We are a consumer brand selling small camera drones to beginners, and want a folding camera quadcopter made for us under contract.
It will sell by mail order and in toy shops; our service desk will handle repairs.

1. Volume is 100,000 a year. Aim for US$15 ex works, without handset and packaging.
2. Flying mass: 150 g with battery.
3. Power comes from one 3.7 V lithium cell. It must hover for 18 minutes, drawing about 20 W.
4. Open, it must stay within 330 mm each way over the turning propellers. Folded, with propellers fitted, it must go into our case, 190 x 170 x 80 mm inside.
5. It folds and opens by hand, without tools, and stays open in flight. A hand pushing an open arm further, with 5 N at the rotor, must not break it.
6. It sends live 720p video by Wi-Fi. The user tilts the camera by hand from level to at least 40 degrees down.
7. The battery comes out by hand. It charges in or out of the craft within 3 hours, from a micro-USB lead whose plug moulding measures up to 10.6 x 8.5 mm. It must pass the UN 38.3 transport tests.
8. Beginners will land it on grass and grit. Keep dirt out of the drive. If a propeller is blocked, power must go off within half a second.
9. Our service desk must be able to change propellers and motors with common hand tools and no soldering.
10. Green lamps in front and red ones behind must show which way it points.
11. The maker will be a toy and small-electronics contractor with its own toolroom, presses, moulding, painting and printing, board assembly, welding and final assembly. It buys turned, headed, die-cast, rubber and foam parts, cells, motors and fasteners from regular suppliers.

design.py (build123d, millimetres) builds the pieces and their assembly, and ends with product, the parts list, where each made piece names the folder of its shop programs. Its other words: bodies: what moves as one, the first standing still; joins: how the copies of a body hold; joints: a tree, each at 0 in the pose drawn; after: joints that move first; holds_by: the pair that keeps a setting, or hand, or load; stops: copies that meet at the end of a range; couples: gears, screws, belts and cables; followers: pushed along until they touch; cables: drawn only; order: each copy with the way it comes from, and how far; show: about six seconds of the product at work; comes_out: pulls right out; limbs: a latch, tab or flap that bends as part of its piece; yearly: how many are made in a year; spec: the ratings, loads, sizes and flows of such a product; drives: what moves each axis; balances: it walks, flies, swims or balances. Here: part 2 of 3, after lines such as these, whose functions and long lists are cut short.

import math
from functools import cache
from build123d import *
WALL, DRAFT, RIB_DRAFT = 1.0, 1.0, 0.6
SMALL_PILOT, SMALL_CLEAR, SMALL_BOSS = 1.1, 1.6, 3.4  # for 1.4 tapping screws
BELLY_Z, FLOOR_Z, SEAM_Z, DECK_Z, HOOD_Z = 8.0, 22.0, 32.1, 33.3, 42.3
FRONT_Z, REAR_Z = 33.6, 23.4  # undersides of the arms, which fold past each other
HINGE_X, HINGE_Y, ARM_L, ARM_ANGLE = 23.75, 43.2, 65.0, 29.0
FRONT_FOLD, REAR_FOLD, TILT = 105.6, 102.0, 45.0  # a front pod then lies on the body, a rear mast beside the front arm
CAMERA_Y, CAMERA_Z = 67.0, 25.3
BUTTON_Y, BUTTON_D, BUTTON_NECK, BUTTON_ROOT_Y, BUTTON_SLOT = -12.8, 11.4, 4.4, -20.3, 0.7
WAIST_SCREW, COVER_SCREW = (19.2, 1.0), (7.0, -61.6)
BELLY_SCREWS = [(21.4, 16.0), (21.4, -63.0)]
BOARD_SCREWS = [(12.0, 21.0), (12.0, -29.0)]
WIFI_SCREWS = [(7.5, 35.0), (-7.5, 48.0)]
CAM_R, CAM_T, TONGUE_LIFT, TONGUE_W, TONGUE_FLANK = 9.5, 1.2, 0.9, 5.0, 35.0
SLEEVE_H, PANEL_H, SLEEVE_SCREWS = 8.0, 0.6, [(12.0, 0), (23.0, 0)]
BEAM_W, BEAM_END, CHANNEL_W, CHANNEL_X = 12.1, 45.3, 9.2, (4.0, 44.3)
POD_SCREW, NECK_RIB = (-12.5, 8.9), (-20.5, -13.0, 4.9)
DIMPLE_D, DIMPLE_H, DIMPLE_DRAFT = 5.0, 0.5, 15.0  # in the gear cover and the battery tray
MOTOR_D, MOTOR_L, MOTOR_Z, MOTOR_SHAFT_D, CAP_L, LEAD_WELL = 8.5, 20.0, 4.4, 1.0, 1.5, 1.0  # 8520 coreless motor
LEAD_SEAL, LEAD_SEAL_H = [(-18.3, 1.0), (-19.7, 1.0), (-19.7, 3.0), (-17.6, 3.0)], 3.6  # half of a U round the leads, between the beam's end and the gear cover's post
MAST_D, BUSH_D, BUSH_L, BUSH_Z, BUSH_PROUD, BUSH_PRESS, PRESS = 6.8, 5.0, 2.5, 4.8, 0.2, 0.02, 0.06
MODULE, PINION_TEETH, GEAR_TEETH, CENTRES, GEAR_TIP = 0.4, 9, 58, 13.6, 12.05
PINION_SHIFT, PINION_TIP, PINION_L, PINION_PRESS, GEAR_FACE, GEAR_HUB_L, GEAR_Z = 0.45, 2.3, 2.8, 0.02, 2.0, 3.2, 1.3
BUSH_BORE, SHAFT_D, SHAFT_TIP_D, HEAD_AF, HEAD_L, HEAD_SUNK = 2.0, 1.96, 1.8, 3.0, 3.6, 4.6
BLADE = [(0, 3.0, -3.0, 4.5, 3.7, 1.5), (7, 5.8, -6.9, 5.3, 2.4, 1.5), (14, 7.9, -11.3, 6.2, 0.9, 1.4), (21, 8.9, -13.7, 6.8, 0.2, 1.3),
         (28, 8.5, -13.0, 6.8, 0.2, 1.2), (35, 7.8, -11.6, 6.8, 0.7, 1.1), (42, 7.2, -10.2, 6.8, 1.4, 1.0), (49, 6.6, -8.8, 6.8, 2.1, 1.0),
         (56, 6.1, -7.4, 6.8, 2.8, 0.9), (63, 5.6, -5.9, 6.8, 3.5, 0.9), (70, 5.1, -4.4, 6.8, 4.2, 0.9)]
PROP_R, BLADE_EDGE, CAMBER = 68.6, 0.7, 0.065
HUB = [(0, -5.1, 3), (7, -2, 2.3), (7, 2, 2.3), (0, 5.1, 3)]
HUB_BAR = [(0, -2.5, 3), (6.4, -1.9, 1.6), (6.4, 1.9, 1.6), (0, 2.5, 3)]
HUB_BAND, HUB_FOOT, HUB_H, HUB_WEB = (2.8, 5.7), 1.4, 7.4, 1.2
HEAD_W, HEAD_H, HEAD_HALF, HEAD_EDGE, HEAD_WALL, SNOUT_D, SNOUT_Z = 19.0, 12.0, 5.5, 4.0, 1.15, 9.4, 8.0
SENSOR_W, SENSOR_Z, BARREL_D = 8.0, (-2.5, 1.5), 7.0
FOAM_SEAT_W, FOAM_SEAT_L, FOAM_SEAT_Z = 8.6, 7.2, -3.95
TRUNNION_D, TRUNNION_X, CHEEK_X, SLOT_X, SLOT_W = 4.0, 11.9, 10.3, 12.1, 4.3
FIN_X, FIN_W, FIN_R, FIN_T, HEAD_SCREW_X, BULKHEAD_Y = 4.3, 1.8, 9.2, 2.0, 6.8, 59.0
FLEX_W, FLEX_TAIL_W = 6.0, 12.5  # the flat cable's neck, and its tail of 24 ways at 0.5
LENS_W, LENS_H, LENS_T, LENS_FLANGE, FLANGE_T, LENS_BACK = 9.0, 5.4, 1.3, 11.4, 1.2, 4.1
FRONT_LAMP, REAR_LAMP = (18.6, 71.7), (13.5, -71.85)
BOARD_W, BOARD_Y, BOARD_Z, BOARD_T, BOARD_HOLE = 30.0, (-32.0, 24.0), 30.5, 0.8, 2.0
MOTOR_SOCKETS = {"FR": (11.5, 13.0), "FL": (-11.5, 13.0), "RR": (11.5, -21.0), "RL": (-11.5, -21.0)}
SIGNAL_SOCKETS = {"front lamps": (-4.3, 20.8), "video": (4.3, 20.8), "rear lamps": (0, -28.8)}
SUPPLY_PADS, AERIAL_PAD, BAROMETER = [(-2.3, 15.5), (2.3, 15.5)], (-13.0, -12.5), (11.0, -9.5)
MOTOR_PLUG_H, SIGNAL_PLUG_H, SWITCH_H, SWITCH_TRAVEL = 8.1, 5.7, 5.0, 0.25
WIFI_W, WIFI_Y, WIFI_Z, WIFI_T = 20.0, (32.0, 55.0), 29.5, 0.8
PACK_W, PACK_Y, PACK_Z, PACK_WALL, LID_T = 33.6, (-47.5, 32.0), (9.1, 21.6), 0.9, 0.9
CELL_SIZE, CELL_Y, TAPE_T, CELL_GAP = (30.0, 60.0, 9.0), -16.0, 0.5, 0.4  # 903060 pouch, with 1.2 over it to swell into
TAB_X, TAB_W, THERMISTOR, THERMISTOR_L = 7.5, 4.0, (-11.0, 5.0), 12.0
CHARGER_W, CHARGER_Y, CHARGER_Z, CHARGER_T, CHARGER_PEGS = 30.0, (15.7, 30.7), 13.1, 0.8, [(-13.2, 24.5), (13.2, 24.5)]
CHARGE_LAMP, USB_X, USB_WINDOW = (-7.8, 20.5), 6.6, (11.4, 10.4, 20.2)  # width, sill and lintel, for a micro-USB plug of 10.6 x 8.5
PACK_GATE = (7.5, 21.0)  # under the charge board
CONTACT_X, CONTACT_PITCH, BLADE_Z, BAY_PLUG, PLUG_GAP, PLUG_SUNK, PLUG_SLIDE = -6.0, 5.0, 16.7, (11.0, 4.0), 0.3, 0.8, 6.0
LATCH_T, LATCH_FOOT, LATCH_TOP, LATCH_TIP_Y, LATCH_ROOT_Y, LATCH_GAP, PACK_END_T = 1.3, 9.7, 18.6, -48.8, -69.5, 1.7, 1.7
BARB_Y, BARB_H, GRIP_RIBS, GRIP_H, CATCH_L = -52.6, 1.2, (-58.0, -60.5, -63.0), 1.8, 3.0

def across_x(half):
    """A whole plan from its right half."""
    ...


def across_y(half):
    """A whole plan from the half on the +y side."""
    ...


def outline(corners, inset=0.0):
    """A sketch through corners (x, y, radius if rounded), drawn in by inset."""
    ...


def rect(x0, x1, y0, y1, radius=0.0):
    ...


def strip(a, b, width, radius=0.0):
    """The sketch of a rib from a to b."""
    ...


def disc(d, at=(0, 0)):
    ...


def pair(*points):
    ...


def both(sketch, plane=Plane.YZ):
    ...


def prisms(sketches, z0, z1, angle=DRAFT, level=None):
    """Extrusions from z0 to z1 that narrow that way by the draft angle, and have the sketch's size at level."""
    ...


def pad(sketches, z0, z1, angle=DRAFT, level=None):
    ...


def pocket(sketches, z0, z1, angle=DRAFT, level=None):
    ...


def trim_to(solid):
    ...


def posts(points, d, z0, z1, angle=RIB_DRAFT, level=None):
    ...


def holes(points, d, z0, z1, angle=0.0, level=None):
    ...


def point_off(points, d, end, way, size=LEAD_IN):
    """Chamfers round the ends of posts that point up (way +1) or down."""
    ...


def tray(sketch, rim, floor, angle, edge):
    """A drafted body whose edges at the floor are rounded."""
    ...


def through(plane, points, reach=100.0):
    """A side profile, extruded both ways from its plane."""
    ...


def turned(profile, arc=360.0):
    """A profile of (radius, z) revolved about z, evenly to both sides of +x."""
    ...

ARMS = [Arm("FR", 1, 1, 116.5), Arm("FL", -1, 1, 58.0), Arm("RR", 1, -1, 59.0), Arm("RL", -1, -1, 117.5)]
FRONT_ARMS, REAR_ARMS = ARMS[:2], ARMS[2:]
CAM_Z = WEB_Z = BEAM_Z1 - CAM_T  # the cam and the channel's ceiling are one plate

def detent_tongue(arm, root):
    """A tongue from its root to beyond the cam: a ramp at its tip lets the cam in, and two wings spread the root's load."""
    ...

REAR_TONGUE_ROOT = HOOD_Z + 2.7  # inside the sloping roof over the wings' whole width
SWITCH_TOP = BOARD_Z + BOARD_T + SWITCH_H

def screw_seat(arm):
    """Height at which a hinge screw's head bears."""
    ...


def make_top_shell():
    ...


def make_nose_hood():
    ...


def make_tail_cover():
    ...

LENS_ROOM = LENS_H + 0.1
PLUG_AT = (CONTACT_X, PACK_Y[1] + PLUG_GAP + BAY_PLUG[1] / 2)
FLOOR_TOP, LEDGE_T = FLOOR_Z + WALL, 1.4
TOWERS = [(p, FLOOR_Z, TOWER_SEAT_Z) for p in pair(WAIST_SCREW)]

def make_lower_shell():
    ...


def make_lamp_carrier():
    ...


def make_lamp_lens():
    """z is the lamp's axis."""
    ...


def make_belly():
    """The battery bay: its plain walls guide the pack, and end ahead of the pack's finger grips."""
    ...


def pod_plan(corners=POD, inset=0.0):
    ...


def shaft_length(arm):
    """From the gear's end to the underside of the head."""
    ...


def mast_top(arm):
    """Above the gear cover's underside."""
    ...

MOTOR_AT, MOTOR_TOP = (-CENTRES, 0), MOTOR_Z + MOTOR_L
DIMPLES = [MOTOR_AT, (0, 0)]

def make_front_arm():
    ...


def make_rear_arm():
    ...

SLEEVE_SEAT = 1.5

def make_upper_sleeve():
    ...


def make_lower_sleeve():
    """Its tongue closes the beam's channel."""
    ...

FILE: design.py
@cache
def make_gear_cover():
    """Closed against grit, with two locating lips and a post that keeps the motor in; its bevel rides up the deck's edge."""
    with BuildPart() as cover:
        pad(pod_plan(), WALL, 0)
        chamfer(cover.edges().group_by(Axis.Z)[0], 0.6)
        pad(rect(-CENTRES - 4, -CENTRES - 2.8, -1.5, 1.5), WALL, MOTOR_Z)
        pad(both(strip((-19.4, 7.5), (-15.6, 8.77), 0.9), Plane.XZ), WALL, WALL + 1.2)
        holes([POD_SCREW, (POD_SCREW[0], -POD_SCREW[1])], SMALL_CLEAR, 0, WALL)
        # Dimples clear the shafts' ends and the gate marks of pinion and wheel
        posts(DIMPLES, DIMPLE_D + 2 * WALL, 0, -DIMPLE_H, DIMPLE_DRAFT)
        holes(DIMPLES, DIMPLE_D, WALL, WALL - DIMPLE_H, DIMPLE_DRAFT)
    return cover.part


def gear_sketch(teeth, shift, tip, phase):
    """Involute teeth, 20 degrees, thinned by 0.04 for backlash; long enough to stay in mesh with the centres 0.1 out."""
    pitch, alpha = MODULE * teeth / 2, math.radians(20)
    base, root, involute = pitch * math.cos(alpha), pitch - MODULE * (1.5 - shift), lambda a: math.tan(a) - a
    thickness = MODULE * (math.pi / 2 + 2 * shift * math.tan(alpha)) - 0.04
    half = lambda r: thickness / (2 * pitch) + involute(alpha) - involute(math.acos(min(base / r, 1)))
    radii = (max(root, base), (max(root, base) + tip) / 2, tip)
    at = lambda k, r, side: (r * math.cos(a := 2 * math.pi * (k + phase) / teeth + side * half(r)), r * math.sin(a))
    edges = []
    for k in range(teeth):
        for side in (-1, 1):
            if root < base:
                edges.append(Edge.make_line(at(k, root, side), at(k, base, side)))
            edges.append(Edge.make_three_point_arc(*[at(k, r, side) for r in radii]))
        edges += [Edge.make_line(at(k, tip, -1), at(k, tip, 1)), Edge.make_line(at(k, root, 1), at(k + 1, root, -1))]
    return Face(Wire(edges))


GEAR_RIM_Z = 0.3


@cache
def make_main_gear():
    """Pressed on the shaft's knurl; it is pulled off to change it or the motor."""
    with BuildPart() as gear:
        posts([(0, 0)], 21, GEAR_RIM_Z, GEAR_RIM_Z + GEAR_FACE, 0)
        for face, way in ((GEAR_RIM_Z, 1), (GEAR_RIM_Z + GEAR_FACE, -1)):
            holes([(0, 0)], 20, face, face + way * 0.5, 10)
        posts([(0, 0)], 4.2, 0, GEAR_HUB_L, 0)
        with PolarLocations(6.2, 6):
            Cylinder(1.9, 2 * GEAR_HUB_L, mode=Mode.SUBTRACT)
        holes([(0, 0)], SHAFT_TIP_D - PRESS, 0, GEAR_HUB_L)
        chamfer(gear.edges().group_by(Axis.Z)[-1].sort_by(SortBy.LENGTH)[0], 0.3)
        pad(gear_sketch(GEAR_TEETH, 0, GEAR_TIP, 0.5) - disc(20.5), GEAR_RIM_Z, GEAR_RIM_Z + GEAR_FACE, 0)
    return gear.part


@cache
def make_pinion():
    with BuildPart() as pinion:
        pad(gear_sketch(PINION_TEETH, PINION_SHIFT, PINION_TIP, 0), 0, PINION_L, 0)
        holes([(0, 0)], MOTOR_SHAFT_D - PINION_PRESS, 0, PINION_L)
        chamfer(pinion.edges().group_by(Axis.Z)[-1].sort_by(SortBy.LENGTH)[-1], 0.15)
    return pinion.part


@cache
def make_bush():
    with BuildPart() as bush:
        Cylinder(BUSH_D / 2, BUSH_L, align=(Align.CENTER, Align.CENTER, Align.MIN))
        chamfer(bush.edges().filter_by(GeomType.CIRCLE), 0.2)
        holes([(0, 0)], BUSH_BORE, 0, BUSH_L)
    return bush.part


TAP_DEPTH, DRILL_DEPTH, HEAD_CORNER, HEAD_POINT = 2.4, 3.0, HEAD_AF / math.sqrt(3), 0.4


def shaft_piece(arm):
    """A knurled tip for the gear, and a hexagon head, tapped M1.6, that drives the propeller."""
    length, tip, r = shaft_length(arm), SHAFT_TIP_D / 2, SHAFT_D / 2
    top = length + HEAD_L
    with BuildPart() as shaft:
        add(turned([(0, 0), (tip - 0.2, 0), (tip, 0.3), (tip, GEAR_HUB_L), (r, GEAR_HUB_L + 0.1), (r, length), (0, length)]))
        with BuildSketch(Plane.XY.offset(length)):
            RegularPolygon(HEAD_AF / 2, 6, major_radius=False)
        extrude(amount=HEAD_L)
        point_off([(0, 0)], 2 * HEAD_CORNER, top, 1, HEAD_POINT)
        add(turned([(0, top), (0.8, top), (0.8, top - TAP_DEPTH), (0.625, top - TAP_DEPTH), (0.625, top - DRILL_DEPTH), (0, top - DRILL_DEPTH - 0.38)]), mode=Mode.SUBTRACT)
    return shaft.part


@cache
def make_front_shaft():
    return shaft_piece(FRONT_ARMS[0])


@cache
def make_rear_shaft():
    return shaft_piece(REAR_ARMS[0])


def camber_line(row):
    """Leading edge, control point and trailing edge of a blade section, as (y, z)."""
    _, lead, trail, lead_z, trail_z, _ = row
    return Vector(lead, lead_z), Vector((lead + trail) / 2, (lead_z + trail_z) / 2 + 2 * CAMBER * (lead - trail)), Vector(trail, trail_z)


def blade():
    with BuildPart() as body:
        for row in BLADE:
            (lead, middle, trail), edge, belly = camber_line(row), Vector(0, BLADE_EDGE / 2), Vector(0, row[5] - BLADE_EDGE / 2)
            with BuildSketch(Plane.YZ.offset(row[0])):
                with BuildLine():
                    Bezier(lead + edge, middle + belly, trail + edge)
                    Line(trail + edge, trail - edge)
                    Bezier(trail - edge, middle - belly, lead - edge)
                    Line(lead - edge, lead + edge)
                make_face()
        loft()
        trim_to(prisms(outline(across_y([(3, 20), (55, 20), (60, 6.8), (PROP_R, 5.7, 4.6)])), -1, 10, 0))
    return body.part


@cache
def make_propeller_ccw():
    with BuildPart() as propeller:
        loft([Pos(0, 0, HUB_BAND[1]) * outline(across_x(HUB)), Pos(0, 0, HUB_H) * outline(across_x(HUB_BAR))], ruled=True)
        pad(outline(across_x(HUB)), *HUB_BAND, 0)
        posts([(0, 0)], 6.2, HUB_BAND[0], HUB_FOOT, 3)
        with PolarLocations(0, 2):
            add(blade())
        with BuildSketch():
            RegularPolygon(HEAD_AF / 2 + 0.05, 6, major_radius=False)
        extrude(amount=HEAD_SUNK, mode=Mode.SUBTRACT)
        holes([(0, 0)], HEAD_AF + 1, HUB_FOOT, HUB_FOOT + 0.5, 45)
        holes([(0, 0)], 1.8, HEAD_SUNK, HUB_H)
        holes([(0, 0)], 4.0, HUB_H, HEAD_SUNK + HUB_WEB, 2)
        holes(pair((4.9, 0)), 2.0, HUB_BAND[0] - 1, HUB_BAND[1] - 0.3, 1)
    return propeller.part


@cache
def make_propeller_cw():
    with BuildPart() as propeller:
        add(make_propeller_ccw())
        mirror(about=Plane.XZ, mode=Mode.REPLACE)
    return propeller.part


# ---------------------------------------------------------------- Camera head
HEAD_SCREWS, HEAD_SEAT = pair((HEAD_SCREW_X, 0)), 1.2


def head_body(way, inset):
    with BuildPart() as body:
        pad(rect(-HEAD_W / 2 + inset, HEAD_W / 2 - inset, -HEAD_H / 2 + inset, HEAD_H / 2 - inset), 0, way * (HEAD_HALF - inset))
        fillet(body.edges().group_by(Axis.Z)[-1 if way > 0 else 0].filter_by(Axis.X), HEAD_EDGE - inset)
    return body.part


def head_half(way):
    """Half a barrel with half of each trunnion, and two blocks that flank the sensor and take the screws."""
    with BuildPart() as half:
        Cylinder(TRUNNION_D / 2, 2 * TRUNNION_X, rotation=(0, 90, 0))
        chamfer(half.edges().filter_by(GeomType.CIRCLE), 0.3)
        split(bisect_by=Plane.XY, keep=Keep.TOP if way > 0 else Keep.BOTTOM)
        add(head_body(way, 0))
        add(head_body(way, HEAD_WALL), mode=Mode.SUBTRACT)
        pad(both(rect(SENSOR_W / 2 + 0.15, HEAD_W / 2 - 0.6, -2.5, 2.5)), way * (HEAD_HALF - HEAD_WALL + 0.2), 0, RIB_DRAFT, level=0)
    return half.part


@cache
def make_camera_front():
    with BuildPart() as front:
        add(head_half(1))
        posts([(0, 0)], SNOUT_D, HEAD_HALF - HEAD_WALL, SNOUT_Z, 2)
        chamfer(front.edges().group_by(Axis.Z)[-1], 0.4)
        holes([(0, 0)], BARREL_D + 0.1, SENSOR_Z[1], SNOUT_Z - WALL, RIB_DRAFT, level=SNOUT_Z - WALL)
        holes([(0, 0)], 5.6, SNOUT_Z, SNOUT_Z - WALL, 25)
        holes(HEAD_SCREWS, SMALL_PILOT, 0, HEAD_HALF - HEAD_WALL)
    return front.part


def flex_notch():
    """Open to the parting, so that the flat cable is laid in."""
    return prisms(rect(-FLEX_W / 2 - 0.3, FLEX_W / 2 + 0.3, HEAD_H / 2 - 2.2, HEAD_H / 2 + 1), 0, SENSOR_Z[0] - 0.1, 3)


@cache
def make_camera_back():
    with BuildPart() as back:
        add(head_half(-1))
        pad(both(rect(FIN_X - FIN_W / 2, FIN_X + FIN_W / 2, -FIN_T / 2, FIN_T / 2)), -HEAD_HALF + 0.2, -FIN_R, RIB_DRAFT, level=-FIN_R + 1)
        # A flat seat for the foam pad that presses the module against the snout's lip
        pad(rect(-FOAM_SEAT_W / 2, FOAM_SEAT_W / 2, -FOAM_SEAT_L / 2, FOAM_SEAT_L / 2), -HEAD_HALF + HEAD_WALL, FOAM_SEAT_Z)
        add(flex_notch(), mode=Mode.SUBTRACT)
        holes(HEAD_SCREWS, 2.9, -HEAD_HALF, -HEAD_SEAT, RIB_DRAFT, level=-HEAD_SEAT)
        holes(HEAD_SCREWS, SMALL_CLEAR, -HEAD_SEAT, 0)
    return back.part


# ---------------------------------------------------------------- Battery pack and boards
LID_Z = PACK_Z[1] - LID_T
CHARGER_TOP = CHARGER_Z + CHARGER_T
PACK_PORTS = [(CONTACT_X, 8.4, BLADE_Z - 2, BLADE_Z + 2), (USB_X, 8.6, CHARGER_TOP - 0.4, CHARGER_TOP + 3.3)]  # x, width, sill, lintel; micro-USB B


CELL_Z, CELL_END = PACK_Z[0] + PACK_WALL + TAPE_T, CELL_Y + CELL_SIZE[1] / 2
TAB_Z, CELL_TOP = CELL_Z + CELL_SIZE[2] / 2, CELL_Z + CELL_SIZE[2]
CELL_PADS = [(s * TAB_X, CHARGER_Y[0] + 2.1) for s in (-1, 1)]
THERMISTOR_PADS = [(x, CELL_PADS[0][1]) for x in (-11.2, -13.0)]


def pack_plan(inset=0.0):
    """The nose's corners are tapered to lead it into the bay."""
    return outline(across_x([(PACK_W / 2, PACK_Y[0], 1.2), (PACK_W / 2, PACK_Y[1] - 3.5, 6), (PACK_W / 2 - 1, PACK_Y[1], 1.3)]), inset)


def charger_vents():
    return [rect(x - 0.7, x + 0.7, CHARGER_Y[0] + 1.5, CHARGER_Y[0] + 8.5, 0.65) for x in (-2.6, 0, 2.6)]


def pack_ports():
    return [prisms(rect(x - w / 2, x + w / 2, PACK_Y[1] - 2, PACK_Y[1] + 2), LID_Z + 1, sill, RIB_DRAFT, level=sill)[0] for x, w, sill, _ in PACK_PORTS]


def pack_head():
    """A frame behind the case with a latch on each side. Pinching the ribs frees both barbs and grips the pack; the frame's sides stop the latches."""
    side, inside = PACK_W / 2, PACK_W / 2 - LATCH_T
    tip_stop, root_stop, back = inside - LATCH_GAP, inside - 1.1, LATCH_ROOT_Y - PACK_END_T
    right = [(tip_stop - WALL, PACK_Y[0] + 0.5), (tip_stop, PACK_Y[0] + 0.5), (tip_stop, BARB_Y), (root_stop, GRIP_RIBS[1]), (root_stop, LATCH_ROOT_Y, 0.5), (inside, LATCH_ROOT_Y, 0.5),
             (inside, LATCH_TIP_Y), (side - 0.2, LATCH_TIP_Y), (side + BARB_H, BARB_Y + 0.8), (side + BARB_H, BARB_Y), (side, BARB_Y), (side, back, 1.4),
             (-1, back), (-1, LATCH_ROOT_Y), (root_stop - WALL, LATCH_ROOT_Y, 0.5), (root_stop - WALL, GRIP_RIBS[1]), (tip_stop - WALL, BARB_Y)]
    with BuildPart() as head:
        pad(both(outline(right)), LATCH_TOP, LATCH_FOOT, RIB_DRAFT, level=(LATCH_TOP + LATCH_FOOT) / 2)
        pad([s for y in GRIP_RIBS for s in both(rect(side - 0.6, side + GRIP_H, y - 0.6, y + 0.6, 0.5))], LATCH_TOP, LATCH_FOOT, RIB_DRAFT)
        pad(both(strip((tip_stop - 3.5, PACK_Y[0] + 0.3), (2, LATCH_ROOT_Y - 0.5), WALL)), LATCH_TOP, LATCH_TOP - 3.5, RIB_DRAFT)  # braces against a knock from the side
    return head.part


@cache
def make_battery_tray():
    floor, wall_y = PACK_Z[0] + PACK_WALL, CELL_END + CELL_GAP
    with BuildPart() as case:
        add(tray(pack_plan(), LID_Z, PACK_Z[0], DRAFT, 0.5))
        pocket(pack_plan(PACK_WALL), LID_Z, floor)
        pad(rect(-PACK_W / 2 + 1.8, PACK_W / 2 - 1.8, PACK_Y[1] - 1.7, PACK_Y[1] - 0.8), floor, floor + 0.6, 30)
        add(through(Plane.YZ, [(PACK_Y[1] - 2, PACK_Z[0] - 0.2), (PACK_Y[1] + 0.2, PACK_Z[0] - 0.2), (PACK_Y[1] + 0.2, PACK_Z[0] + 1.4)]), mode=Mode.SUBTRACT)
        add(pack_ports(), mode=Mode.SUBTRACT)
        add(pack_head())
        # A wall between the pouch and the board, with a notch for each tab
        pad(rect(-PACK_W / 2 + 0.6, PACK_W / 2 - 0.6, wall_y, wall_y + WALL), floor, CELL_TOP - 0.8, RIB_DRAFT, level=TAB_Z)
        pocket(both(rect(TAB_X - TAB_W / 2 - 0.5, TAB_X + TAB_W / 2 + 0.5, wall_y - 1, wall_y + 2)), CELL_TOP, TAB_Z - 0.4)
        pocket([*charger_vents(), disc(2.4, CHARGE_LAMP)], PACK_Z[0], floor, 0)
        # A dimple keeps the gate mark off the bay's floor
        posts([PACK_GATE], DIMPLE_D + 2 * PACK_WALL, floor, floor + DIMPLE_H, DIMPLE_DRAFT)
        holes([PACK_GATE], DIMPLE_D, PACK_Z[0], PACK_Z[0] + DIMPLE_H, DIMPLE_DRAFT)
        posts(CHARGER_PEGS, 3.0, floor, CHARGER_Z)
        posts(CHARGER_PEGS, 1.5, CHARGER_Z, CHARGER_TOP + 1.2)
        point_off(CHARGER_PEGS, 1.45, CHARGER_TOP + 1.2, 1, 0.3)
        pad([rect(-1, 1.5, CHARGER_Y[1] - 2.6, CHARGER_Y[1] - 1.4), *both(rect(9, 10, wall_y + 0.5, CHARGER_Y[0] + 0.8))], floor, CHARGER_Z)
    return case.part


@cache
def make_battery_lid():
    with BuildPart() as lid:
        add(tray(pack_plan(), LID_Z, PACK_Z[1], DRAFT, 0.4))
        inner = PACK_W / 2 - PACK_WALL - 0.08
        pad(both(rect(inner - 1.3, inner, CHARGER_Y[0], CHARGER_Y[0] + 5)), LID_Z, LID_Z - 1.2, 10)
        pad(both(rect(inner - 1.3, inner, PACK_Y[0] + PACK_WALL + 0.08, PACK_Y[0] + 6)), LID_Z, LID_Z - 1.2, 10)
        for x, w, _, lintel in PACK_PORTS:
            pad(rect(x - w / 2 + 0.05, x + w / 2 - 0.05, PACK_Y[1] - 0.1 - WALL, PACK_Y[1] - 0.1), LID_Z, lintel, RIB_DRAFT)
        pocket(charger_vents(), LID_Z, PACK_Z[1], 0)
        posts(CHARGER_PEGS, 3.5, LID_Z, CHARGER_TOP, level=CHARGER_TOP)
        holes(CHARGER_PEGS, 1.6, CHARGER_TOP, CHARGER_TOP + 4.5, RIB_DRAFT)
    return lid.part


@cache
def make_flight_board():
    with BuildPart() as board:
        pad(rect(-BOARD_W / 2, BOARD_W / 2, *BOARD_Y, 2), 0, BOARD_T, 0)
        holes(pair(*BOARD_SCREWS), BOARD_HOLE, 0, BOARD_T)
    return board.part


@cache
def make_charge_board():
    with BuildPart() as board:
        pad(rect(-CHARGER_W / 2, CHARGER_W / 2, *CHARGER_Y, 1), 0, CHARGER_T, 0)
        holes(CHARGER_PEGS, 1.6, 0, CHARGER_T)
    return board.part


def block(w, l, h, radius=0.0):
    with BuildPart() as piece:
        pad(rect(-w / 2, w / 2, -l / 2, l / 2, radius), 0, h, 0)
    return piece.part


BAROMETER_FOAM, CAMERA_FOAM, CELL_TAPE = (6.0, 6.0, 3.0), (6.0, 6.0, 2.0), (24.0, 50.0, TAPE_T)


def make_barometer_foam():
    return block(*BAROMETER_FOAM, 1)


def make_camera_foam():
    """Self-adhesive, and drawn free: the module squeezes it."""
    return block(*CAMERA_FOAM, 1)


def make_cell_tape():
    return block(*CELL_TAPE, 2)


def make_lead_seal():
    """Self-adhesive, and drawn free: the gear cover squeezes it. It parts the leads' slot from the gears."""
    with BuildPart() as seal:
        pad(outline(across_y(LEAD_SEAL)), MOTOR_Z - LEAD_SEAL_H, MOTOR_Z, 0)
    return seal.part


# ---------------------------------------------------------------- Bought parts; contacts and solder pins are left off
def pan_screw(d, length, head_d, head_h, point):
    """Cross-recessed; the head bears on z = 0."""
    tip = (d * 0.1, -length) if point else (d * 0.38, -length)
    with BuildPart() as screw:
        add(turned([(0, -length), tip, (d / 2, -length + (point or 0.2)), (d / 2, 0), (head_d / 2, 0), (head_d / 2, head_h, head_h * 0.5), (0, head_h)]))
        for turn in (0, 90):
            add(Rot(0, 0, turn) * through(Plane.XZ, [(-d * 0.55, head_h), (-0.2, head_h * 0.3), (0.2, head_h * 0.3), (d * 0.55, head_h)], d * 0.12), mode=Mode.SUBTRACT)
    return screw.part


def make_hinge_screw():
    return pan_screw(1.7, 6, 3.2, 1.4, 1.36)


def make_shell_screw():
    return pan_screw(1.7, 5, 3.2, 1.4, 1.36)


def make_small_screw():
    return pan_screw(1.4, 4, 2.7, 1.16, 1.12)


def make_propeller_screw():
    return pan_screw(1.6, 3, 3.2, 1.3, 0)


def make_motor_can():
    with BuildPart() as can:
        add(turned([(0, 0), (MOTOR_D / 2, 0, 0.4), (MOTOR_D / 2, MOTOR_L - CAP_L), (0, MOTOR_L - CAP_L)]))
        holes([(0, 0)], MOTOR_SHAFT_D + 0.04, 0, MOTOR_L - CAP_L - 1)
    return can.part


def make_motor_cap():
    r = MOTOR_D / 2 - 0.05
    with BuildPart() as cap:
        add(turned([(0, MOTOR_L - CAP_L), (r, MOTOR_L - CAP_L), (r, MOTOR_L, 0.3), (0, MOTOR_L)]))
        pocket(rect(-1.4, 0.8, -1.1, 1.1, 0.5), MOTOR_L, MOTOR_L - LEAD_WELL, 0)  # the leads come out here
    return cap.part

def make_motor_shaft():
    r, end = MOTOR_SHAFT_D / 2, GEAR_Z - MOTOR_Z
    with BuildPart() as shaft:
        add(turned([(0, end), (r - 0.1, end), (r, end + 0.1), (r, MOTOR_L - CAP_L - 1.05), (0, MOTOR_L - CAP_L - 1.05)]))
        pad([Rot(0, 0, 45 * k) * outline([(r - 0.04, -0.08), (r + 0.04, 0), (r - 0.04, 0.08)]) for k in range(8)], end + 0.4, end + PINION_L - 0.3, 0)  # straight knurl
    return shaft.part


def make_led():
    with BuildPart() as led:
        add(turned([(0, 0), (1.9, 0), (1.9, 1), (1.5, 1), (1.5, 5.16, 1.45), (0, 5.16)]))
        pad(both(rect(1, 1.5, -0.25, 0.25)), 0, -4, 0)
    return led.part


def make_friction_ring():
    with BuildPart() as ring:
        Torus(TRUNNION_D / 2 + 0.5, 0.5)
    return ring.part


def make_camera_module():
    with BuildPart() as module:
        pad(rect(-SENSOR_W / 2, SENSOR_W / 2, -SENSOR_W / 2, SENSOR_W / 2, 0.5), *SENSOR_Z, 0)
        posts([(0, 0)], BARREL_D, SENSOR_Z[1], SNOUT_Z - WALL, 0)
        holes([(0, 0)], 4, SNOUT_Z - WALL, SNOUT_Z - WALL - 0.6, 50)
    return module.part


def make_video_module():
    y0, y1 = WIFI_Y
    with BuildPart() as module:
        pad(rect(-WIFI_W / 2, WIFI_W / 2, y0, y1, 1), 0, WIFI_T, 0)
        pad(rect(-5.4, 5.4, y0 + 5, y1 - 6, 0.5), WIFI_T, WIFI_T + 1.8, 0)  # screened radio and encoder
        pad(rect(-FLEX_TAIL_W / 2 - 1.8, FLEX_TAIL_W / 2 + 1.8, y1 - 4, y1 - 0.5), WIFI_T, WIFI_T + 1.2, 0)  # socket for the flat cable
        posts([(7.5, y1 - 10)], 2, WIFI_T, WIFI_T + 1.2, 0)  # aerial socket
        holes(WIFI_SCREWS, BOARD_HOLE, 0, WIFI_T)
    return module.part


def make_switch_body():
    with BuildPart() as body:
        add(block(6, 6, 3.5, 0.3))
        holes([(0, 0)], 3.6, 3.5, 2.5 - SWITCH_TRAVEL)
    return body.part


def make_switch_plunger():
    return turned([(0, 2.5), (1.75, 2.5), (1.75, SWITCH_H, 0.3), (0, SWITCH_H)])


def header(w, l, h):
    """A shrouded socket with a key slot."""
    with BuildPart() as socket:
        add(block(w, l, h))
        pocket([rect(-w / 2 + 0.5, w / 2 - 0.5, -l / 2 + 0.5, l / 2 - 0.5), rect(-0.6, 0.6, 0, l)], h, 1.5, 0)
    return socket.part


def housing(w, l, h, top):
    """The plug for that socket, as mated."""
    with BuildPart() as plug:
        pad([rect(-w / 2 + 0.5, w / 2 - 0.5, -l / 2 + 0.5, l / 2 - 0.5), rect(-0.5, 0.5, 0, l / 2)], 1.5, top, 0)
        pad(rect(-w / 2, w / 2, -l / 2 + 0.5, l / 2 - 0.5), top - 0.8, top, 0)
        pad(rect(-w / 2 + 0.5 - PRESS, w / 2 - 0.5 + PRESS, -0.6, 0.6), 2, h - 0.5, 0)  # friction ribs
    return plug.part


def make_motor_socket():
    return header(7.5, 3.8, 6)  # JST B2B-EH-A


def make_motor_plug():
    return housing(7.5, 3.8, 6, MOTOR_PLUG_H)  # JST EHR-2


def make_signal_socket():
    return header(6.75, 3.2, 4.2)  # Molex 53047-0410


def make_signal_plug():
    return housing(6.75, 3.2, 4.2, SIGNAL_PLUG_H)  # Molex 51021-0400


def make_cell():
    with BuildPart() as cell:
        add(block(*CELL_SIZE))
        fillet(cell.edges().filter_by(Axis.Y), 2)
    return cell.part


def make_thermistor():
    return block(3.6, THERMISTOR_L, 0.5, 1)


def make_pack_socket():
    """Its mouth lies on y = 0."""
    with BuildPart() as socket:
        pad(rect(-4.5, 4.5, -6, 0), 0, 5.5, 0)
        pocket(both(rect(CONTACT_PITCH / 2 - 0.35, CONTACT_PITCH / 2 + 0.35, -4.5, 0)), BLADE_Z - CHARGER_TOP - 1.9, BLADE_Z - CHARGER_TOP + 1.9, 0)
    return socket.part


PLUG_TOP = FLOOR_Z + PLUG_SUNK - 0.05


def make_bay_plug():
    (w, t), floor = BAY_PLUG, BELLY_Z + WALL
    with BuildPart() as plug:
        pad(rect(-w / 2, w / 2, -t / 2, t / 2), floor, PLUG_TOP, 0)
        pocket(both(rect(w / 2 - 1, w, -t, -0.8)), floor, PLUG_TOP, 0)
        pad(both(rect(CONTACT_PITCH / 2 - 0.3, CONTACT_PITCH / 2 + 0.3, -t / 2 - 5.2, -t / 2)), BLADE_Z - 1.5, BLADE_Z + 1.5, 0)
    return plug.part


# ---------------------------------------------------------------- Places
UP, DOWN, AHEAD, ASTERN = (0, 0, 1), (0, 0, -1), (0, 1, 0), (0, -1, 0)
FROM_BELOW = Rot(180, 0, 0)
BOARD_TOP = BOARD_Z + BOARD_T
CAMERA = Plane((0, CAMERA_Y, CAMERA_Z), x_dir=(-1, 0, 0), z_dir=AHEAD).location
LAMPS = [Plane((*p, SEAM_Z + LENS_H / 2), x_dir=(1, 0, 0), z_dir=AHEAD).location for p in pair(FRONT_LAMP)] + \
        [Plane((*p, SEAM_Z - LENS_ROOM + LENS_H / 2), x_dir=(1, 0, 0), z_dir=ASTERN).location for p in pair(REAR_LAMP)]
LED_SEAT = Pos(0, 0, -LENS_BACK - 1)
MOTOR_HEADERS = [Location((*p, BOARD_TOP), 90) for p in MOTOR_SOCKETS.values()]
SIGNAL_HEADERS = [Pos(*p, BOARD_TOP) for p in SIGNAL_SOCKETS.values()]


def on_shaft(arm):
    """The shaft's place: its hexagon lines up with the propeller's."""
    return Location((arm.pod * Pos(0, 0, GEAR_Z)).position, arm.blade_angle)


if __name__ == "__main__":
    hinge_screw, shell_screw, small_screw, prop_screw = make_hinge_screw(), make_shell_screw(), make_small_screw(), make_propeller_screw()
    can, cap, motor_shaft, led, ring = make_motor_can(), make_motor_cap(), make_motor_shaft(), make_led(), make_friction_ring()
    motor_socket, motor_plug, signal_socket, signal_plug = make_motor_socket(), make_motor_plug(), make_signal_socket(), make_signal_plug()
    assembly = Compound(children=[
        Location() * make_lower_shell(),  # Lower shell-1
        Location() * make_top_shell(),  # Top shell-1
        Location() * make_nose_hood(),  # Nose hood-1
        Location() * make_tail_cover(),  # Tail cover-1
        Location() * make_lamp_carrier(),  # Lamp carrier-1
        Location() * make_belly(),  # Belly-1
        *[place * make_lamp_lens() for place in LAMPS],  # Lamp lens
        *[place * LED_SEAT * led for place in LAMPS[:2]],  # Green LED
        *[place * LED_SEAT * led for place in LAMPS[2:]],  # Red LED
        *[a.place * make_front_arm() for a in FRONT_ARMS],  # Front arm
        *[a.place * make_rear_arm() for a in REAR_ARMS],  # Rear arm
        *[a.place * make_upper_sleeve() for a in ARMS],  # Upper sleeve
        *[a.place * make_lower_sleeve() for a in ARMS],  # Lower sleeve
        *[a.pod * make_gear_cover() for a in ARMS],  # Gear cover
        *[a.pod * make_lead_seal() for a in ARMS],  # Lead seal
        *[a.motor * can for a in ARMS],  # Motor can
        *[a.motor * cap for a in ARMS],  # Motor cap
        *[a.motor * motor_shaft for a in ARMS],  # Motor shaft
        *[a.pod * Pos(-CENTRES, 0, GEAR_Z) * make_pinion() for a in ARMS],  # Pinion
        *[a.pod * Pos(0, 0, GEAR_Z) * make_main_gear() for a in ARMS],  # Main gear
        *[a.pod * Pos(0, 0, z) * make_bush() for a in ARMS for z in (BUSH_Z, mast_top(a) + BUSH_PROUD - BUSH_L)],  # Bush
        *[on_shaft(a) * make_front_shaft() for a in FRONT_ARMS],  # Front shaft
        *[on_shaft(a) * make_rear_shaft() for a in REAR_ARMS],  # Rear shaft
        *[a.prop * make_propeller_ccw() for a in ARMS if a.hand > 0],  # Propeller CCW
        *[a.prop * make_propeller_cw() for a in ARMS if a.hand < 0],  # Propeller CW
        *[a.prop * Pos(0, 0, HEAD_SUNK + HUB_WEB) * prop_screw for a in ARMS],  # Propeller screw
        CAMERA * make_camera_front(),  # Camera front-1
        CAMERA * make_camera_back(),  # Camera back-1
        CAMERA * make_camera_module(),  # Camera module-1
        CAMERA * Pos(0, 0, FOAM_SEAT_Z) * make_camera_foam(),  # Camera foam-1
        *[CAMERA * Pos(s * (HEAD_W / 2 + CHEEK_X) / 2, 0, 0) * Rot(0, 90, 0) * ring for s in (1, -1)],  # Friction ring
        Pos(0, 0, WIFI_Z) * make_video_module(),  # Video module-1
        Pos(0, 0, BOARD_Z) * make_flight_board(),  # Flight board-1
        Pos(*BAROMETER, BOARD_TOP) * make_barometer_foam(),  # Barometer foam-1
        Pos(0, BUTTON_Y, BOARD_TOP) * make_switch_body(),  # Switch body-1
        Pos(0, BUTTON_Y, BOARD_TOP) * make_switch_plunger(),  # Switch plunger-1
        *[place * motor_socket for place in MOTOR_HEADERS],  # Motor socket
        *[place * motor_plug for place in MOTOR_HEADERS],  # Motor plug
        *[place * signal_socket for place in SIGNAL_HEADERS],  # Signal socket
        *[place * signal_plug for place in SIGNAL_HEADERS],  # Signal plug
        Pos(PLUG_AT) * make_bay_plug(),  # Bay plug-1
        Location() * make_battery_tray(),  # Battery tray-1
        Location() * make_battery_lid(),  # Battery lid-1
        Pos(0, CELL_Y, CELL_Z - TAPE_T) * make_cell_tape(),  # Cell tape-1
        Pos(0, CELL_Y, CELL_Z) * make_cell(),  # Cell-1
        Pos(*THERMISTOR, CELL_TOP) * make_thermistor(),  # Thermistor-1
        Pos(0, 0, CHARGER_Z) * make_charge_board(),  # Charge board-1
        Pos(CONTACT_X, CHARGER_Y[1], CHARGER_TOP) * make_pack_socket(),  # Pack socket-1
        *[Pos(*a.hinge, screw_seat(a)) * FROM_BELOW * hinge_screw for a in ARMS],  # Hinge screw
        *[a.place * Pos(*p, SLEEVE_SEAT) * FROM_BELOW * shell_screw for a in ARMS for p in SLEEVE_SCREWS],  # Sleeve screw
        *[a.pod * Pos(POD_SCREW[0], s * POD_SCREW[1]) * FROM_BELOW * small_screw for a in ARMS for s in (1, -1)],  # Cover screw
        *[CAMERA * Pos(*p, -HEAD_SEAT) * FROM_BELOW * small_screw for p in HEAD_SCREWS],  # Camera screw
        *[Pos(*p, BOARD_TOP) * shell_screw for p in pair(*BOARD_SCREWS)],  # Board screw
        *[Pos(*p, WIFI_Z + WIFI_T) * shell_screw for p in WIFI_SCREWS],  # Board screw
        *[Pos(*p, SEAM_Z) * FROM_BELOW * shell_screw for p in pair(COVER_SCREW)],  # Tail screw
        *[Pos(*a.post, screw_seat(a)) * FROM_BELOW * hinge_screw for a in ARMS],  # Shell screw
        *[Pos(*p, seat) * FROM_BELOW * hinge_screw for p, _, seat in TOWERS],  # Shell screw
        *[Pos(*p, FLOOR_Z - 1.2) * FROM_BELOW * shell_screw for p in pair(*BELLY_SCREWS)],  # Belly screw
    ])


# ---------------------------------------------------------------- Wiring
MOTOR_LEAD_D, SUPPLY_LEAD_D = 0.8, 1.4


def point(place, *xyz):
    return [round(v, 3) for v in (place * Pos(*xyz)).position]


def way(place, *xyz):
    return [round(v, 3) for v in (Vector(point(place, *xyz)) - place.position).normalized()]


def run(body, place, *stations):
    """Stations (point, direction) of a cable, given in a part's own coordinates."""
    return [[body, point(place, *p), way(place, *d)] for p, d in stations]


def fixed(side, *stations):
    """Stations on the frame, given for the right side."""
    return run("frame", Location(), *[((side * p[0], *p[1:]), (side * d[0], *d[1:])) for p, d in stations])


def motor_lead(arm, k):
    """From the motor's end under the hood and down the duct, along the beam, past the hub and by a slack loop to its plug."""
    well, x, y, lane, z = arm.pod_z + MOTOR_TOP - LEAD_WELL, ARM_L - CENTRES, 0.45 * k, -arm.hand, 2.35 + 0.45 * k * arm.hand
    inward, bend, (plug_x, plug_y), plug_top = (-1, 0, 0), 3 * MOTOR_LEAD_D, MOTOR_SOCKETS[arm.tag], BOARD_TOP + MOTOR_PLUG_H
    drop, low = x - 2 * bend, min(well, WEB_Z)
    in_arm = run(f"arm {arm.tag}", arm.place, ((x, y, well), UP), ((x - bend, y, well + bend), inward), *[((drop, y, well), DOWN)] * arm.front, ((drop, y, low), DOWN),
                 ((drop - bend, y, low - bend), inward), ((CHANNEL_X[1] - 2, y, low - bend), inward),
                 ((24, 3.7 * lane, z), inward), ((7.5, 3.7 * lane, z), inward), ((3.5, 4.8 * lane, z), (-1, 0.7 * lane, 0)), ((-1.5, 6.3 * lane, z), inward))
    e, z, pin = arm.end, arm.z + z, (abs(plug_x), plug_y + 1.25 * k)
    return in_arm + fixed(arm.side, ((11, 42 * e, z), (-1, 0.6 * e, 0)), ((5.5, 43.5 * e, z + 1.5), (-1, -0.2 * e, 0.4)), ((2.5, 38 * e, 37 + 0.45 * k), (0.3, -e, 0.3)),
                          ((pin[0] + 0.4 * k, pin[1] + 3.2 * e, plug_top + 3.2), (0, -e, 0)), ((*pin, plug_top), DOWN))


def lamp_lead(n, k):
    front, side = n < 2, 1 - 2 * (n % 2)
    (x, y), z, e = FRONT_LAMP if front else REAR_LAMP, LAMPS[n].position.Z, 1 if front else -1
    (socket_x, socket_y), top = SIGNAL_SOCKETS["front lamps" if front else "rear lamps"], BOARD_TOP + SIGNAL_PLUG_H
    tail, pin = (x + 1.25 * k, y - e * (LENS_BACK + 5), z), side * socket_x + 1.25 + 0.625 * k
    middle = [((tail[0] - 2.4, tail[1] - 2.4, z + 0.4 * k), (-1, 0, 0)), ((9 + 0.4 * k, 54, 37.5), (-0.5, -1, 0.2)), ((pin + 1, 36, 40.3), ASTERN)] if front else \
             [((6 + 0.4 * k, -53, z), (-1, 1, 0.1)), ((pin - 0.7, -44, 35.5), (0, 1, 0.8))]
    return fixed(side, (tail, (0, -e, 0)), *middle, ((pin, socket_y + 3 * e, top + 3), (0, -e, 0)), ((pin, socket_y, top), DOWN))


def supply_lead(k):
    """From the bay plug's top over the closed floor to the flight board."""
    (x, y), pole, bend = SUPPLY_PADS[k > 0], CONTACT_X + k * CONTACT_PITCH / 2, 3.1 * SUPPLY_LEAD_D
    return fixed(1, ((pole, PLUG_AT[1], PLUG_TOP), UP), ((pole, PLUG_AT[1] - bend, PLUG_TOP + bend), ASTERN), ((x, y + bend, BOARD_Z - bend), ASTERN), ((x, y, BOARD_Z), UP))


def pack_lead(start, land, bend):
    """From the cell or its thermistor, over the pack's partition, down onto the charge board."""
    return run("battery", Location(), (start, AHEAD), ((land[0], land[1] - bend, start[2]), AHEAD), ((*land, CHARGER_TOP), DOWN))


def flat_cable():
    """Out of the head's top, by a loop that gives for the tilt, to the video module."""
    return run("camera", CAMERA, *[((0, y, SENSOR_Z[0] + 0.3), (0, 1, 0)) for y in (SENSOR_W / 2, HEAD_H / 2 + 1)]) + \
        fixed(1, ((0, 61, 39), ASTERN), ((0, 57.5, 34), DOWN), ((0, WIFI_Y[1] - 0.5, WIFI_Z + WIFI_T + 0.6), ASTERN))


def cable(d, colour, stations):
    return {"d": d, "finish": f"{colour} plastic", "through": stations}


# ---------------------------------------------------------------- Order of assembly
def put(copies, source=None, travel=20):
    step = {"put": [copies] if isinstance(copies, str) else copies}
    return {**step, "from": source, "travel": travel} if source else step


def group(name, *steps):
    return {"group": name, "steps": list(steps)}


def copies(piece, *numbers):
    return [f"{piece}-{n}" for n in numbers]


def parts_of(arm):
    """The names of one corner's copies."""
    n, end = ARMS.index(arm) + 1, arm.name
    names = {piece: f"{piece}-{n}" for piece in ("Upper sleeve", "Lower sleeve", "Gear cover", "Lead seal", "Motor can", "Motor cap", "Motor shaft", "Pinion", "Main gear", "Propeller screw")}
    return {**names, "arm": f"{end} arm-{2 - n % 2}", "shaft": f"{end} shaft-{2 - n % 2}", "propeller": f"Propeller {'CCW' if arm.hand > 0 else 'CW'}-{(n + 1) // 2}",
            "bushes": copies("Bush", 2 * n - 1, 2 * n), "sleeve screws": copies("Sleeve screw", 2 * n - 1, 2 * n), "cover screws": copies("Cover screw", 2 * n - 1, 2 * n),
            "tongue": "Lower shell-1" if arm.front else "Top shell-1"}


CORNERS = [(a, parts_of(a)) for a in ARMS]


def arm_steps(a, c):
    return [group(f"motor {a.tag}", put([c["Motor can"], c["Motor cap"], c["Motor shaft"]]), put(c["Pinion"], DOWN, 6)),
            group(f"arm {a.tag}", put(c["arm"]), put(c["bushes"][0], DOWN, 10), put(c["bushes"][1], UP, 6), put(f"@motor {a.tag}", DOWN, 30), put(c["Lead seal"], DOWN, 8), put(c["shaft"], UP, 55),
                  put(c["Main gear"], DOWN, 8), put(c["Gear cover"], DOWN, 8), put(c["cover screws"], DOWN, 8),
                  put(c["Upper sleeve"], UP, 10), put(c["Lower sleeve"], DOWN, 25), put(c["sleeve screws"], DOWN, 8))]


def detent(arm, piece):
    """The tongue as a limb that the cam bends outward."""
    place, (root, tip) = Location(arm.hinge, arm.tongue_angle), (FLOOR_TOP + 1, HOOD_Z) if arm.front else (HOOD_Z - 1.3, REAR_Z)
    box = (detent_tongue(arm, FLOOR_TOP if arm.front else REAR_TONGUE_ROOT) & prisms(disc(30, arm.hinge), root, tip, 0)[0]).bounding_box()
    return {"name": f"detent {arm.tag}", "of": piece, "box": [point(Pos(box.min), -0.05, -0.05, -0.05), point(Pos(box.max), 0.05, 0.05, 0.05)],
            "at": point(place, CAM_R, 0, root), "axis": way(place, 0, arm.end, 0), "range": [0, 4.5 if arm.front else 6]}


def latch(side, name):
    """A latch of the pack as a limb that a finger bends inward."""
    inner, outer = sorted((side * (PACK_W / 2 - LATCH_T - 0.2), side * (PACK_W / 2 + GRIP_H + 0.2)))
    return {"name": name, "of": "Battery tray-1", "box": [[inner, LATCH_ROOT_Y + 0.5, PACK_Z[0]], [outer, LATCH_TIP_Y + 0.3, LATCH_TOP + 0.2]],
            "at": [side * (PACK_W - LATCH_T) / 2, LATCH_ROOT_Y, (LATCH_FOOT + LATCH_TOP) / 2], "axis": [0, 0, side], "range": [0, LATCH_OPEN]}


def parked(arm):
    """The turn of a rotor that lays its blades along the folded aircraft."""
    return arm.hand * ((90 + 25 * arm.side - arm.blade_angle - arm.fold) % 180)


def rotor_torque(amps):
    return round(MOTOR_KT * (amps - MOTOR_IDLE) * RATIO * MESH, 4)


def moulded(folder, finish, material="ABS"):
    return {"folder": folder, "material": material, "finish": finish}


BLUE, BLACK, GREY = "#1f57ad plastic", "#2b2b2d plastic", "#6a6a6c plastic"
MOTOR = "coreless DC motor 8520, 3.7 V 8 W, 53000 rpm, knurled 1 mm shaft, 26 AWG leads"
SWITCH = "tact switch 6 x 6 x 5, 1.6 N"
RATIO = GEAR_TEETH / PINION_TEETH
MOTOR_KT, MOTOR_IDLE, MOTOR_AMPS, CURRENT_LIMIT, MESH = 0.00065, 0.2, 2.0, 3.0, 0.9  # N m per A; A idle, rated and at most; what the gears pass
LATCHES, LATCH_OPEN = {"right latch": 1, "left latch": -1}, round(math.degrees(LATCH_GAP / (LATCH_TIP_Y - LATCH_ROOT_Y)), 1)

product = {
    "name": "Folding camera quadcopter",
    "yearly": 100000,
    "pieces": {
        "Lower shell": moulded("lower_shell", BLUE), "Top shell": moulded("top_shell", BLUE), "Nose hood": moulded("nose_hood", BLUE),
        "Tail cover": moulded("tail_cover", BLUE), "Belly": moulded("belly", BLUE), "Lamp carrier": moulded("lamp_carrier", BLACK),
        "Lamp lens": moulded("lamp_lens", "clear", "PC"),
        "Front arm": moulded("front_arm", BLACK), "Rear arm": moulded("rear_arm", BLACK), "Gear cover": moulded("gear_cover", BLACK),
        "Upper sleeve": moulded("upper_sleeve", BLUE), "Lower sleeve": moulded("lower_sleeve", BLUE),
        "Pinion": moulded("pinion", "#e09a30 plastic", "acetal (POM)"), "Main gear": moulded("main_gear", "white plastic", "acetal (POM)"),
        "Propeller CCW": moulded("propeller_ccw", GREY, "PP"), "Propeller CW": moulded("propeller_cw", GREY, "PP"),
        "Camera front": moulded("camera_front", BLACK), "Camera back": moulded("camera_back", BLACK),
        "Battery tray": moulded("battery_tray", BLACK), "Battery lid": moulded("battery_lid", BLACK),
        **{f"{a.name} shaft": {"folder": f"{a.name.lower()}_shaft", "material": "cold-heading steel C10C", "finish": "nickel",
           "threads": [{"male": False, "d": 1.6, "pitch": 0.35, "from": [0, 0, shaft_length(a) + HEAD_L], "to": [0, 0, shaft_length(a) + HEAD_L - TAP_DEPTH]}]} for a in ARMS[::2]},
        "Flight board": {"folder": "flight_board", "material": "FR4", "finish": "green"},
        "Charge board": {"folder": "charge_board", "material": "FR4", "finish": "green"},
        "Barometer foam": {"folder": "barometer_foam", "material": "foam", "finish": "black foam"},
        "Camera foam": {"folder": "camera_foam", "material": "foam", "finish": "black foam"},
        "Cell tape": {"folder": "cell_tape", "material": "foam", "finish": "white foam"},
        "Lead seal": {"folder": "lead_seal", "material": "foam", "finish": "black foam"},
        "Bush": {"bought": "oil-impregnated sintered bronze bush 2 x 5 x 2.5", "material": "sintered bronze", "finish": "bronze"},
        "Motor can": {"bought": MOTOR, "finish": "nickel", "material": "steel", "grams": 4.8},
        "Motor cap": {"bought": MOTOR, "finish": BLACK, "material": "PA6", "grams": 0.2},
        "Motor shaft": {"bought": MOTOR, "finish": "steel", "material": "steel", "grams": 0.1},
        "Green LED": {"bought": "LED 3", "finish": "green plastic"}, "Red LED": {"bought": "LED 3", "finish": "red plastic"},
        "Friction ring": {"bought": "ORING 4x1", "material": "rubber NBR", "finish": "black rubber"},
        "Camera module": {"bought": "720p camera module 8 x 8 with lens and flat cable", "finish": "black plastic", "grams": 0.7},
        "Video module": {"bought": "2.4 GHz Wi-Fi video module 3.7 V 0.9 W", "finish": "#1d3a2a plastic", "grams": 2.2},
        "Switch body": {"bought": SWITCH, "finish": "steel", "grams": 0.2}, "Switch plunger": {"bought": SWITCH, "finish": "black plastic", "grams": 0.03},
        "Motor socket": {"bought": "JST EH header B2B-EH-A 3 A", "finish": "white plastic", "grams": 0.12},
        "Motor plug": {"bought": "JST EH plug EHR-2 3 A", "finish": "white plastic", "grams": 0.1},
        "Signal socket": {"bought": "Molex PicoBlade header 53047-0410 1 A", "finish": "white plastic", "grams": 0.08},
        "Signal plug": {"bought": "Molex PicoBlade plug 51021-0400 1 A", "finish": "white plastic", "grams": 0.06},
        "Bay plug": {"bought": "battery blade connector, male, 2 poles, 5 mm pitch, 15 A", "finish": "black plastic", "grams": 0.8},
        "Pack socket": {"bought": "battery blade connector, female, 2 poles, 5 mm pitch, 15 A", "finish": "black plastic", "grams": 0.5},
        "Cell": {"bought": "lithium-polymer pouch cell 903060, 3.7 V 1800 mAh 10C", "finish": "aluminium", "grams": 32},
        "Thermistor": {"bought": "thin-film NTC thermistor 100 k, B 4100", "finish": "#b9741c plastic", "grams": 0.03},
        "Propeller screw": {"bought": "ISO7045 M1.6x3", "finish": "blackened steel"},  # with a nylon locking patch, which isn't drawn; the hexagon carries the torque
        **{name: {"bought": "TAPPING 1.7x6"} for name in ("Hinge screw", "Shell screw")},
        **{name: {"bought": "TAPPING 1.7x5"} for name in ("Sleeve screw", "Board screw", "Tail screw", "Belly screw")},
        **{name: {"bought": "TAPPING 1.4x4"} for name in ("Cover screw", "Camera screw")},
    },
    "bodies": {
        "frame": ["Lower shell-1"],
        **{f"arm {a.tag}": [c["arm"], c["Upper sleeve"], c["Lower sleeve"], c["Gear cover"], c["Lead seal"], c["Motor can"], c["Motor cap"], *c["bushes"], *c["sleeve screws"], *c["cover screws"]] for a, c in CORNERS},
        **{f"rotor {a.tag}": [c["shaft"], c["Main gear"], c["propeller"], c["Propeller screw"]] for a, c in CORNERS},
        **{f"motor {a.tag}": [c["Motor shaft"], c["Pinion"]] for a, c in CORNERS},
        "camera": ["Camera front-1", "Camera back-1", "Camera module-1", "Camera foam-1", *copies("Camera screw", 1, 2), *copies("Friction ring", 1, 2)],
        "battery": ["Battery tray-1", "Battery lid-1", "Cell-1", "Cell tape-1", "Thermistor-1", "Charge board-1", "Pack socket-1"],
        "plunger": ["Switch plunger-1"],
    },
    "joins": [
        *[[first, second, "press"] for a, c in CORNERS for first, second in
          ((c["bushes"][0], c["arm"]), (c["bushes"][1], c["arm"]), (c["Motor can"], c["arm"]), (c["Pinion"], c["Motor shaft"]), (c["Main gear"], c["shaft"]))],
        *[[lamp, f"Lamp lens-{n + 1}", "glue"] for n, lamp in enumerate(copies("Green LED", 1, 2) + copies("Red LED", 1, 2))],
        *[[part, "Flight board-1", "solder"] for part in ["Switch body-1", *copies("Motor socket", 1, 2, 3, 4), *copies("Signal socket", 1, 2, 3)]],
        *[[f"{kind} plug-{n}", f"{kind} socket-{n}", "press"] for kind, count in (("Motor", 4), ("Signal", 3)) for n in range(1, count + 1)],
        *[[c["Lead seal"], c["arm"], "glue"] for _, c in CORNERS],
        ["Barometer foam-1", "Flight board-1", "glue"], ["Camera foam-1", "Camera back-1", "glue"], ["Pack socket-1", "Charge board-1", "solder"],
        ["Cell tape-1", "Battery tray-1", "glue"], ["Cell-1", "Cell tape-1", "glue"], ["Thermistor-1", "Cell-1", "glue"],
        ["Battery lid-1", "Battery tray-1", "weld"],  # ultrasonic; the rim is drawn without the ridge that melts
    ],
    "joints": [
        *[{"name": f"fold {a.tag}", "type": "hinge", "on": "frame", "moves": f"arm {a.tag}", "at": [*a.hinge, a.z + SLEEVE_H / 2], "axis": [0, 0, -a.hand],
           "range": [0, abs(a.fold)], "holds_by": [c["tongue"], c["arm"]]} for a, c in CORNERS],
        *[{"name": f"rotor {a.tag}", "type": "hinge", "on": f"arm {a.tag}", "moves": f"rotor {a.tag}", "at": point(a.pod, 0, 0, mast_top(a)), "axis": [0, 0, a.hand]} for a in ARMS],
        *[{"name": f"motor {a.tag}", "type": "hinge", "on": f"arm {a.tag}", "moves": f"motor {a.tag}", "at": point(a.motor, 0, 0, 2), "axis": [0, 0, a.hand]} for a in ARMS],
        {"name": "camera tilt", "type": "hinge", "on": "frame", "moves": "camera", "at": [0, CAMERA_Y, CAMERA_Z], "axis": [-1, 0, 0], "range": [0, TILT],
         "holds_by": ["Friction ring-1", "Lower shell-1"]},
        {"name": "battery", "type": "slide", "on": "frame", "moves": "battery", "at": [0, 0, sum(PACK_Z) / 2], "axis": ASTERN, "range": [0, 110], "comes_out": True,
         "after": {name: LATCH_OPEN for name in LATCHES}, "holds_by": ["Battery tray-1", "Belly-1"]},
        # The top shell's button bends 0.5 mm under 2.5 N and its post works this plunger; the button itself is drawn still
        {"name": "switch", "type": "slide", "on": "frame", "moves": "plunger", "at": [0, BUTTON_Y, SWITCH_TOP - 2], "axis": DOWN, "range": [0, SWITCH_TRAVEL]},
    ],
    "limbs": [
        *[detent(a, c["tongue"]) for a, c in CORNERS],
        *[latch(side, name) for name, side in LATCHES.items()],
    ],
    "followers": [
        *[{"joint": f"detent {a.tag}", "between": [f"detent {a.tag}", c["arm"]], "toward": -1} for a, c in CORNERS],
    ],
    "stops": [
        *[{"joint": f"fold {a.tag}", "at": at, "between": [c["arm"], "Top shell-1"] if a.front and at else [c["Upper sleeve"], "Lower shell-1"]}
          for a, c in CORNERS for at in (0, abs(a.fold))],
        {"joint": "camera tilt", "at": 0, "between": ["Camera back-1", "Lower shell-1"]},
        {"joint": "camera tilt", "at": TILT, "between": ["Camera back-1", "Lamp carrier-1"]},
        {"joint": "battery", "at": 0, "between": ["Battery tray-1", "Belly-1"]},
    ],
    "couples": [{"follows": f"motor {a.tag}", "drive": f"rotor {a.tag}", "ratio": -RATIO, "between": [c["Pinion"], c["Main gear"]]} for a, c in CORNERS],
    # Hovering takes 4,700 rpm and 5.7 mN m at each rotor, and 1.7 A in its motor of 0.35 ohm. After the losses in pack, leads and switches,
    # full throttle lifts 2.5 N on a fresh cell, 2.15 N on a half spent one and 1.9 N on a nearly spent one.
    "drives": [{"joint": f"rotor {a.tag}", "by": [c["Motor can"], c["Motor shaft"]], "rated": rotor_torque(MOTOR_AMPS), "peak": rotor_torque(CURRENT_LIMIT),
                "speed": 5700 * 6, "brake": False} for a, c in CORNERS],
    "balances": True,

    # VBAT: the cell, 3.7 V, 5.6 A hovering, 10 A at full throttle and 12.3 A at most, through the charge board's 15 A fuse and its protection, which trips
    #   from 18 A, the blade connector and two 20 AWG leads to the flight board.
    #   Motors FR, FL, RR, RL: 2.5 A each at full throttle, by low-side MOSFETs Q1 to Q4 with 2 A freewheel diodes; plugs J1 to J4, 26 AWG leads. The controller
    #     reads a shunt under each MOSFET, holds its motor to 3 A, and stops all four when one stays at that limit for 0.3 s.
    #   Video module: 0.25 A, switched by Q6, with its serial line on J6; the camera hangs on it by the flat cable.
    #   Lamps: 5 mA each, switched by Q5, green on J5 and red on J7.
    # +3V0: regulator U5, 40 mA, latched on by the power button and held by the controller: controller U1, inertial unit U2, barometer U3, radio U4.
    # VBUS: micro-USB, 5 V, to the pack's switching charger, 1 A, with a red lamp while it charges and a thermistor on the cell.
    # The controller reads the cell's voltage and lands the craft unasked at a limit that lift tests are to set.
    # There are no brakes or encoders. The controller stops the motors on the button or a stop command; only pulling the pack isolates them.
    "cables": [
        *[cable(MOTOR_LEAD_D, colour, motor_lead(a, k)) for a in ARMS for k, colour in zip((1, -1), ("white", "black") if a.hand > 0 else ("red", "blue"))],
        *[cable(0.6, colour, lamp_lead(n, k)) for n in range(4) for k, colour in ((1, "red"), (-1, "black"))],
        cable(SUPPLY_LEAD_D, "red", supply_lead(-1)), cable(SUPPLY_LEAD_D, "black", supply_lead(1)),
        *[cable(0.2, "silver", pack_lead((land[0], CELL_END, TAB_Z), land, 1.2)) for land in CELL_PADS],
        cable(0.3, "orange", flat_cable()),
        *[cable(0.4, "black", pack_lead((THERMISTOR[0] + 0.9 * k, THERMISTOR[1] + THERMISTOR_L / 2, CELL_TOP + 0.25), land, 2)) for k, land in zip((1, -1), THERMISTOR_PADS)],
        *[cable(0.6, colour, fixed(1, ((k * 1.25, WIFI_Y[0] + 1.5, WIFI_Z + WIFI_T), UP), ((SIGNAL_SOCKETS["video"][0] + k * 1.25, SIGNAL_SOCKETS["video"][1] + 2.2, BOARD_TOP + SIGNAL_PLUG_H + 2.2), ASTERN),
                                   ((SIGNAL_SOCKETS["video"][0] + k * 1.25, SIGNAL_SOCKETS["video"][1], BOARD_TOP + SIGNAL_PLUG_H), DOWN)))
          for k, colour in zip((-1.5, -0.5, 0.5, 1.5), ("red", "black", "yellow", "white"))],
        cable(0.8, "grey", fixed(1, ((7.5, WIFI_Y[1] - 10, WIFI_Z + WIFI_T + 1.2), UP), ((7.5, 50, 44.5), AHEAD), ((2, 58.5, 46.5), (-1, 0.2, 0)), ((-9, 59.4, 46.5), (-1, 0, 0)))),
        cable(0.6, "white", fixed(1, ((*AERIAL_PAD, BOARD_TOP), UP), ((AERIAL_PAD[0] - 2, AERIAL_PAD[1] + 5, 42.5), AHEAD), ((AERIAL_PAD[0] - 2, AERIAL_PAD[1] + 22, 44.5), AHEAD))),
    ],
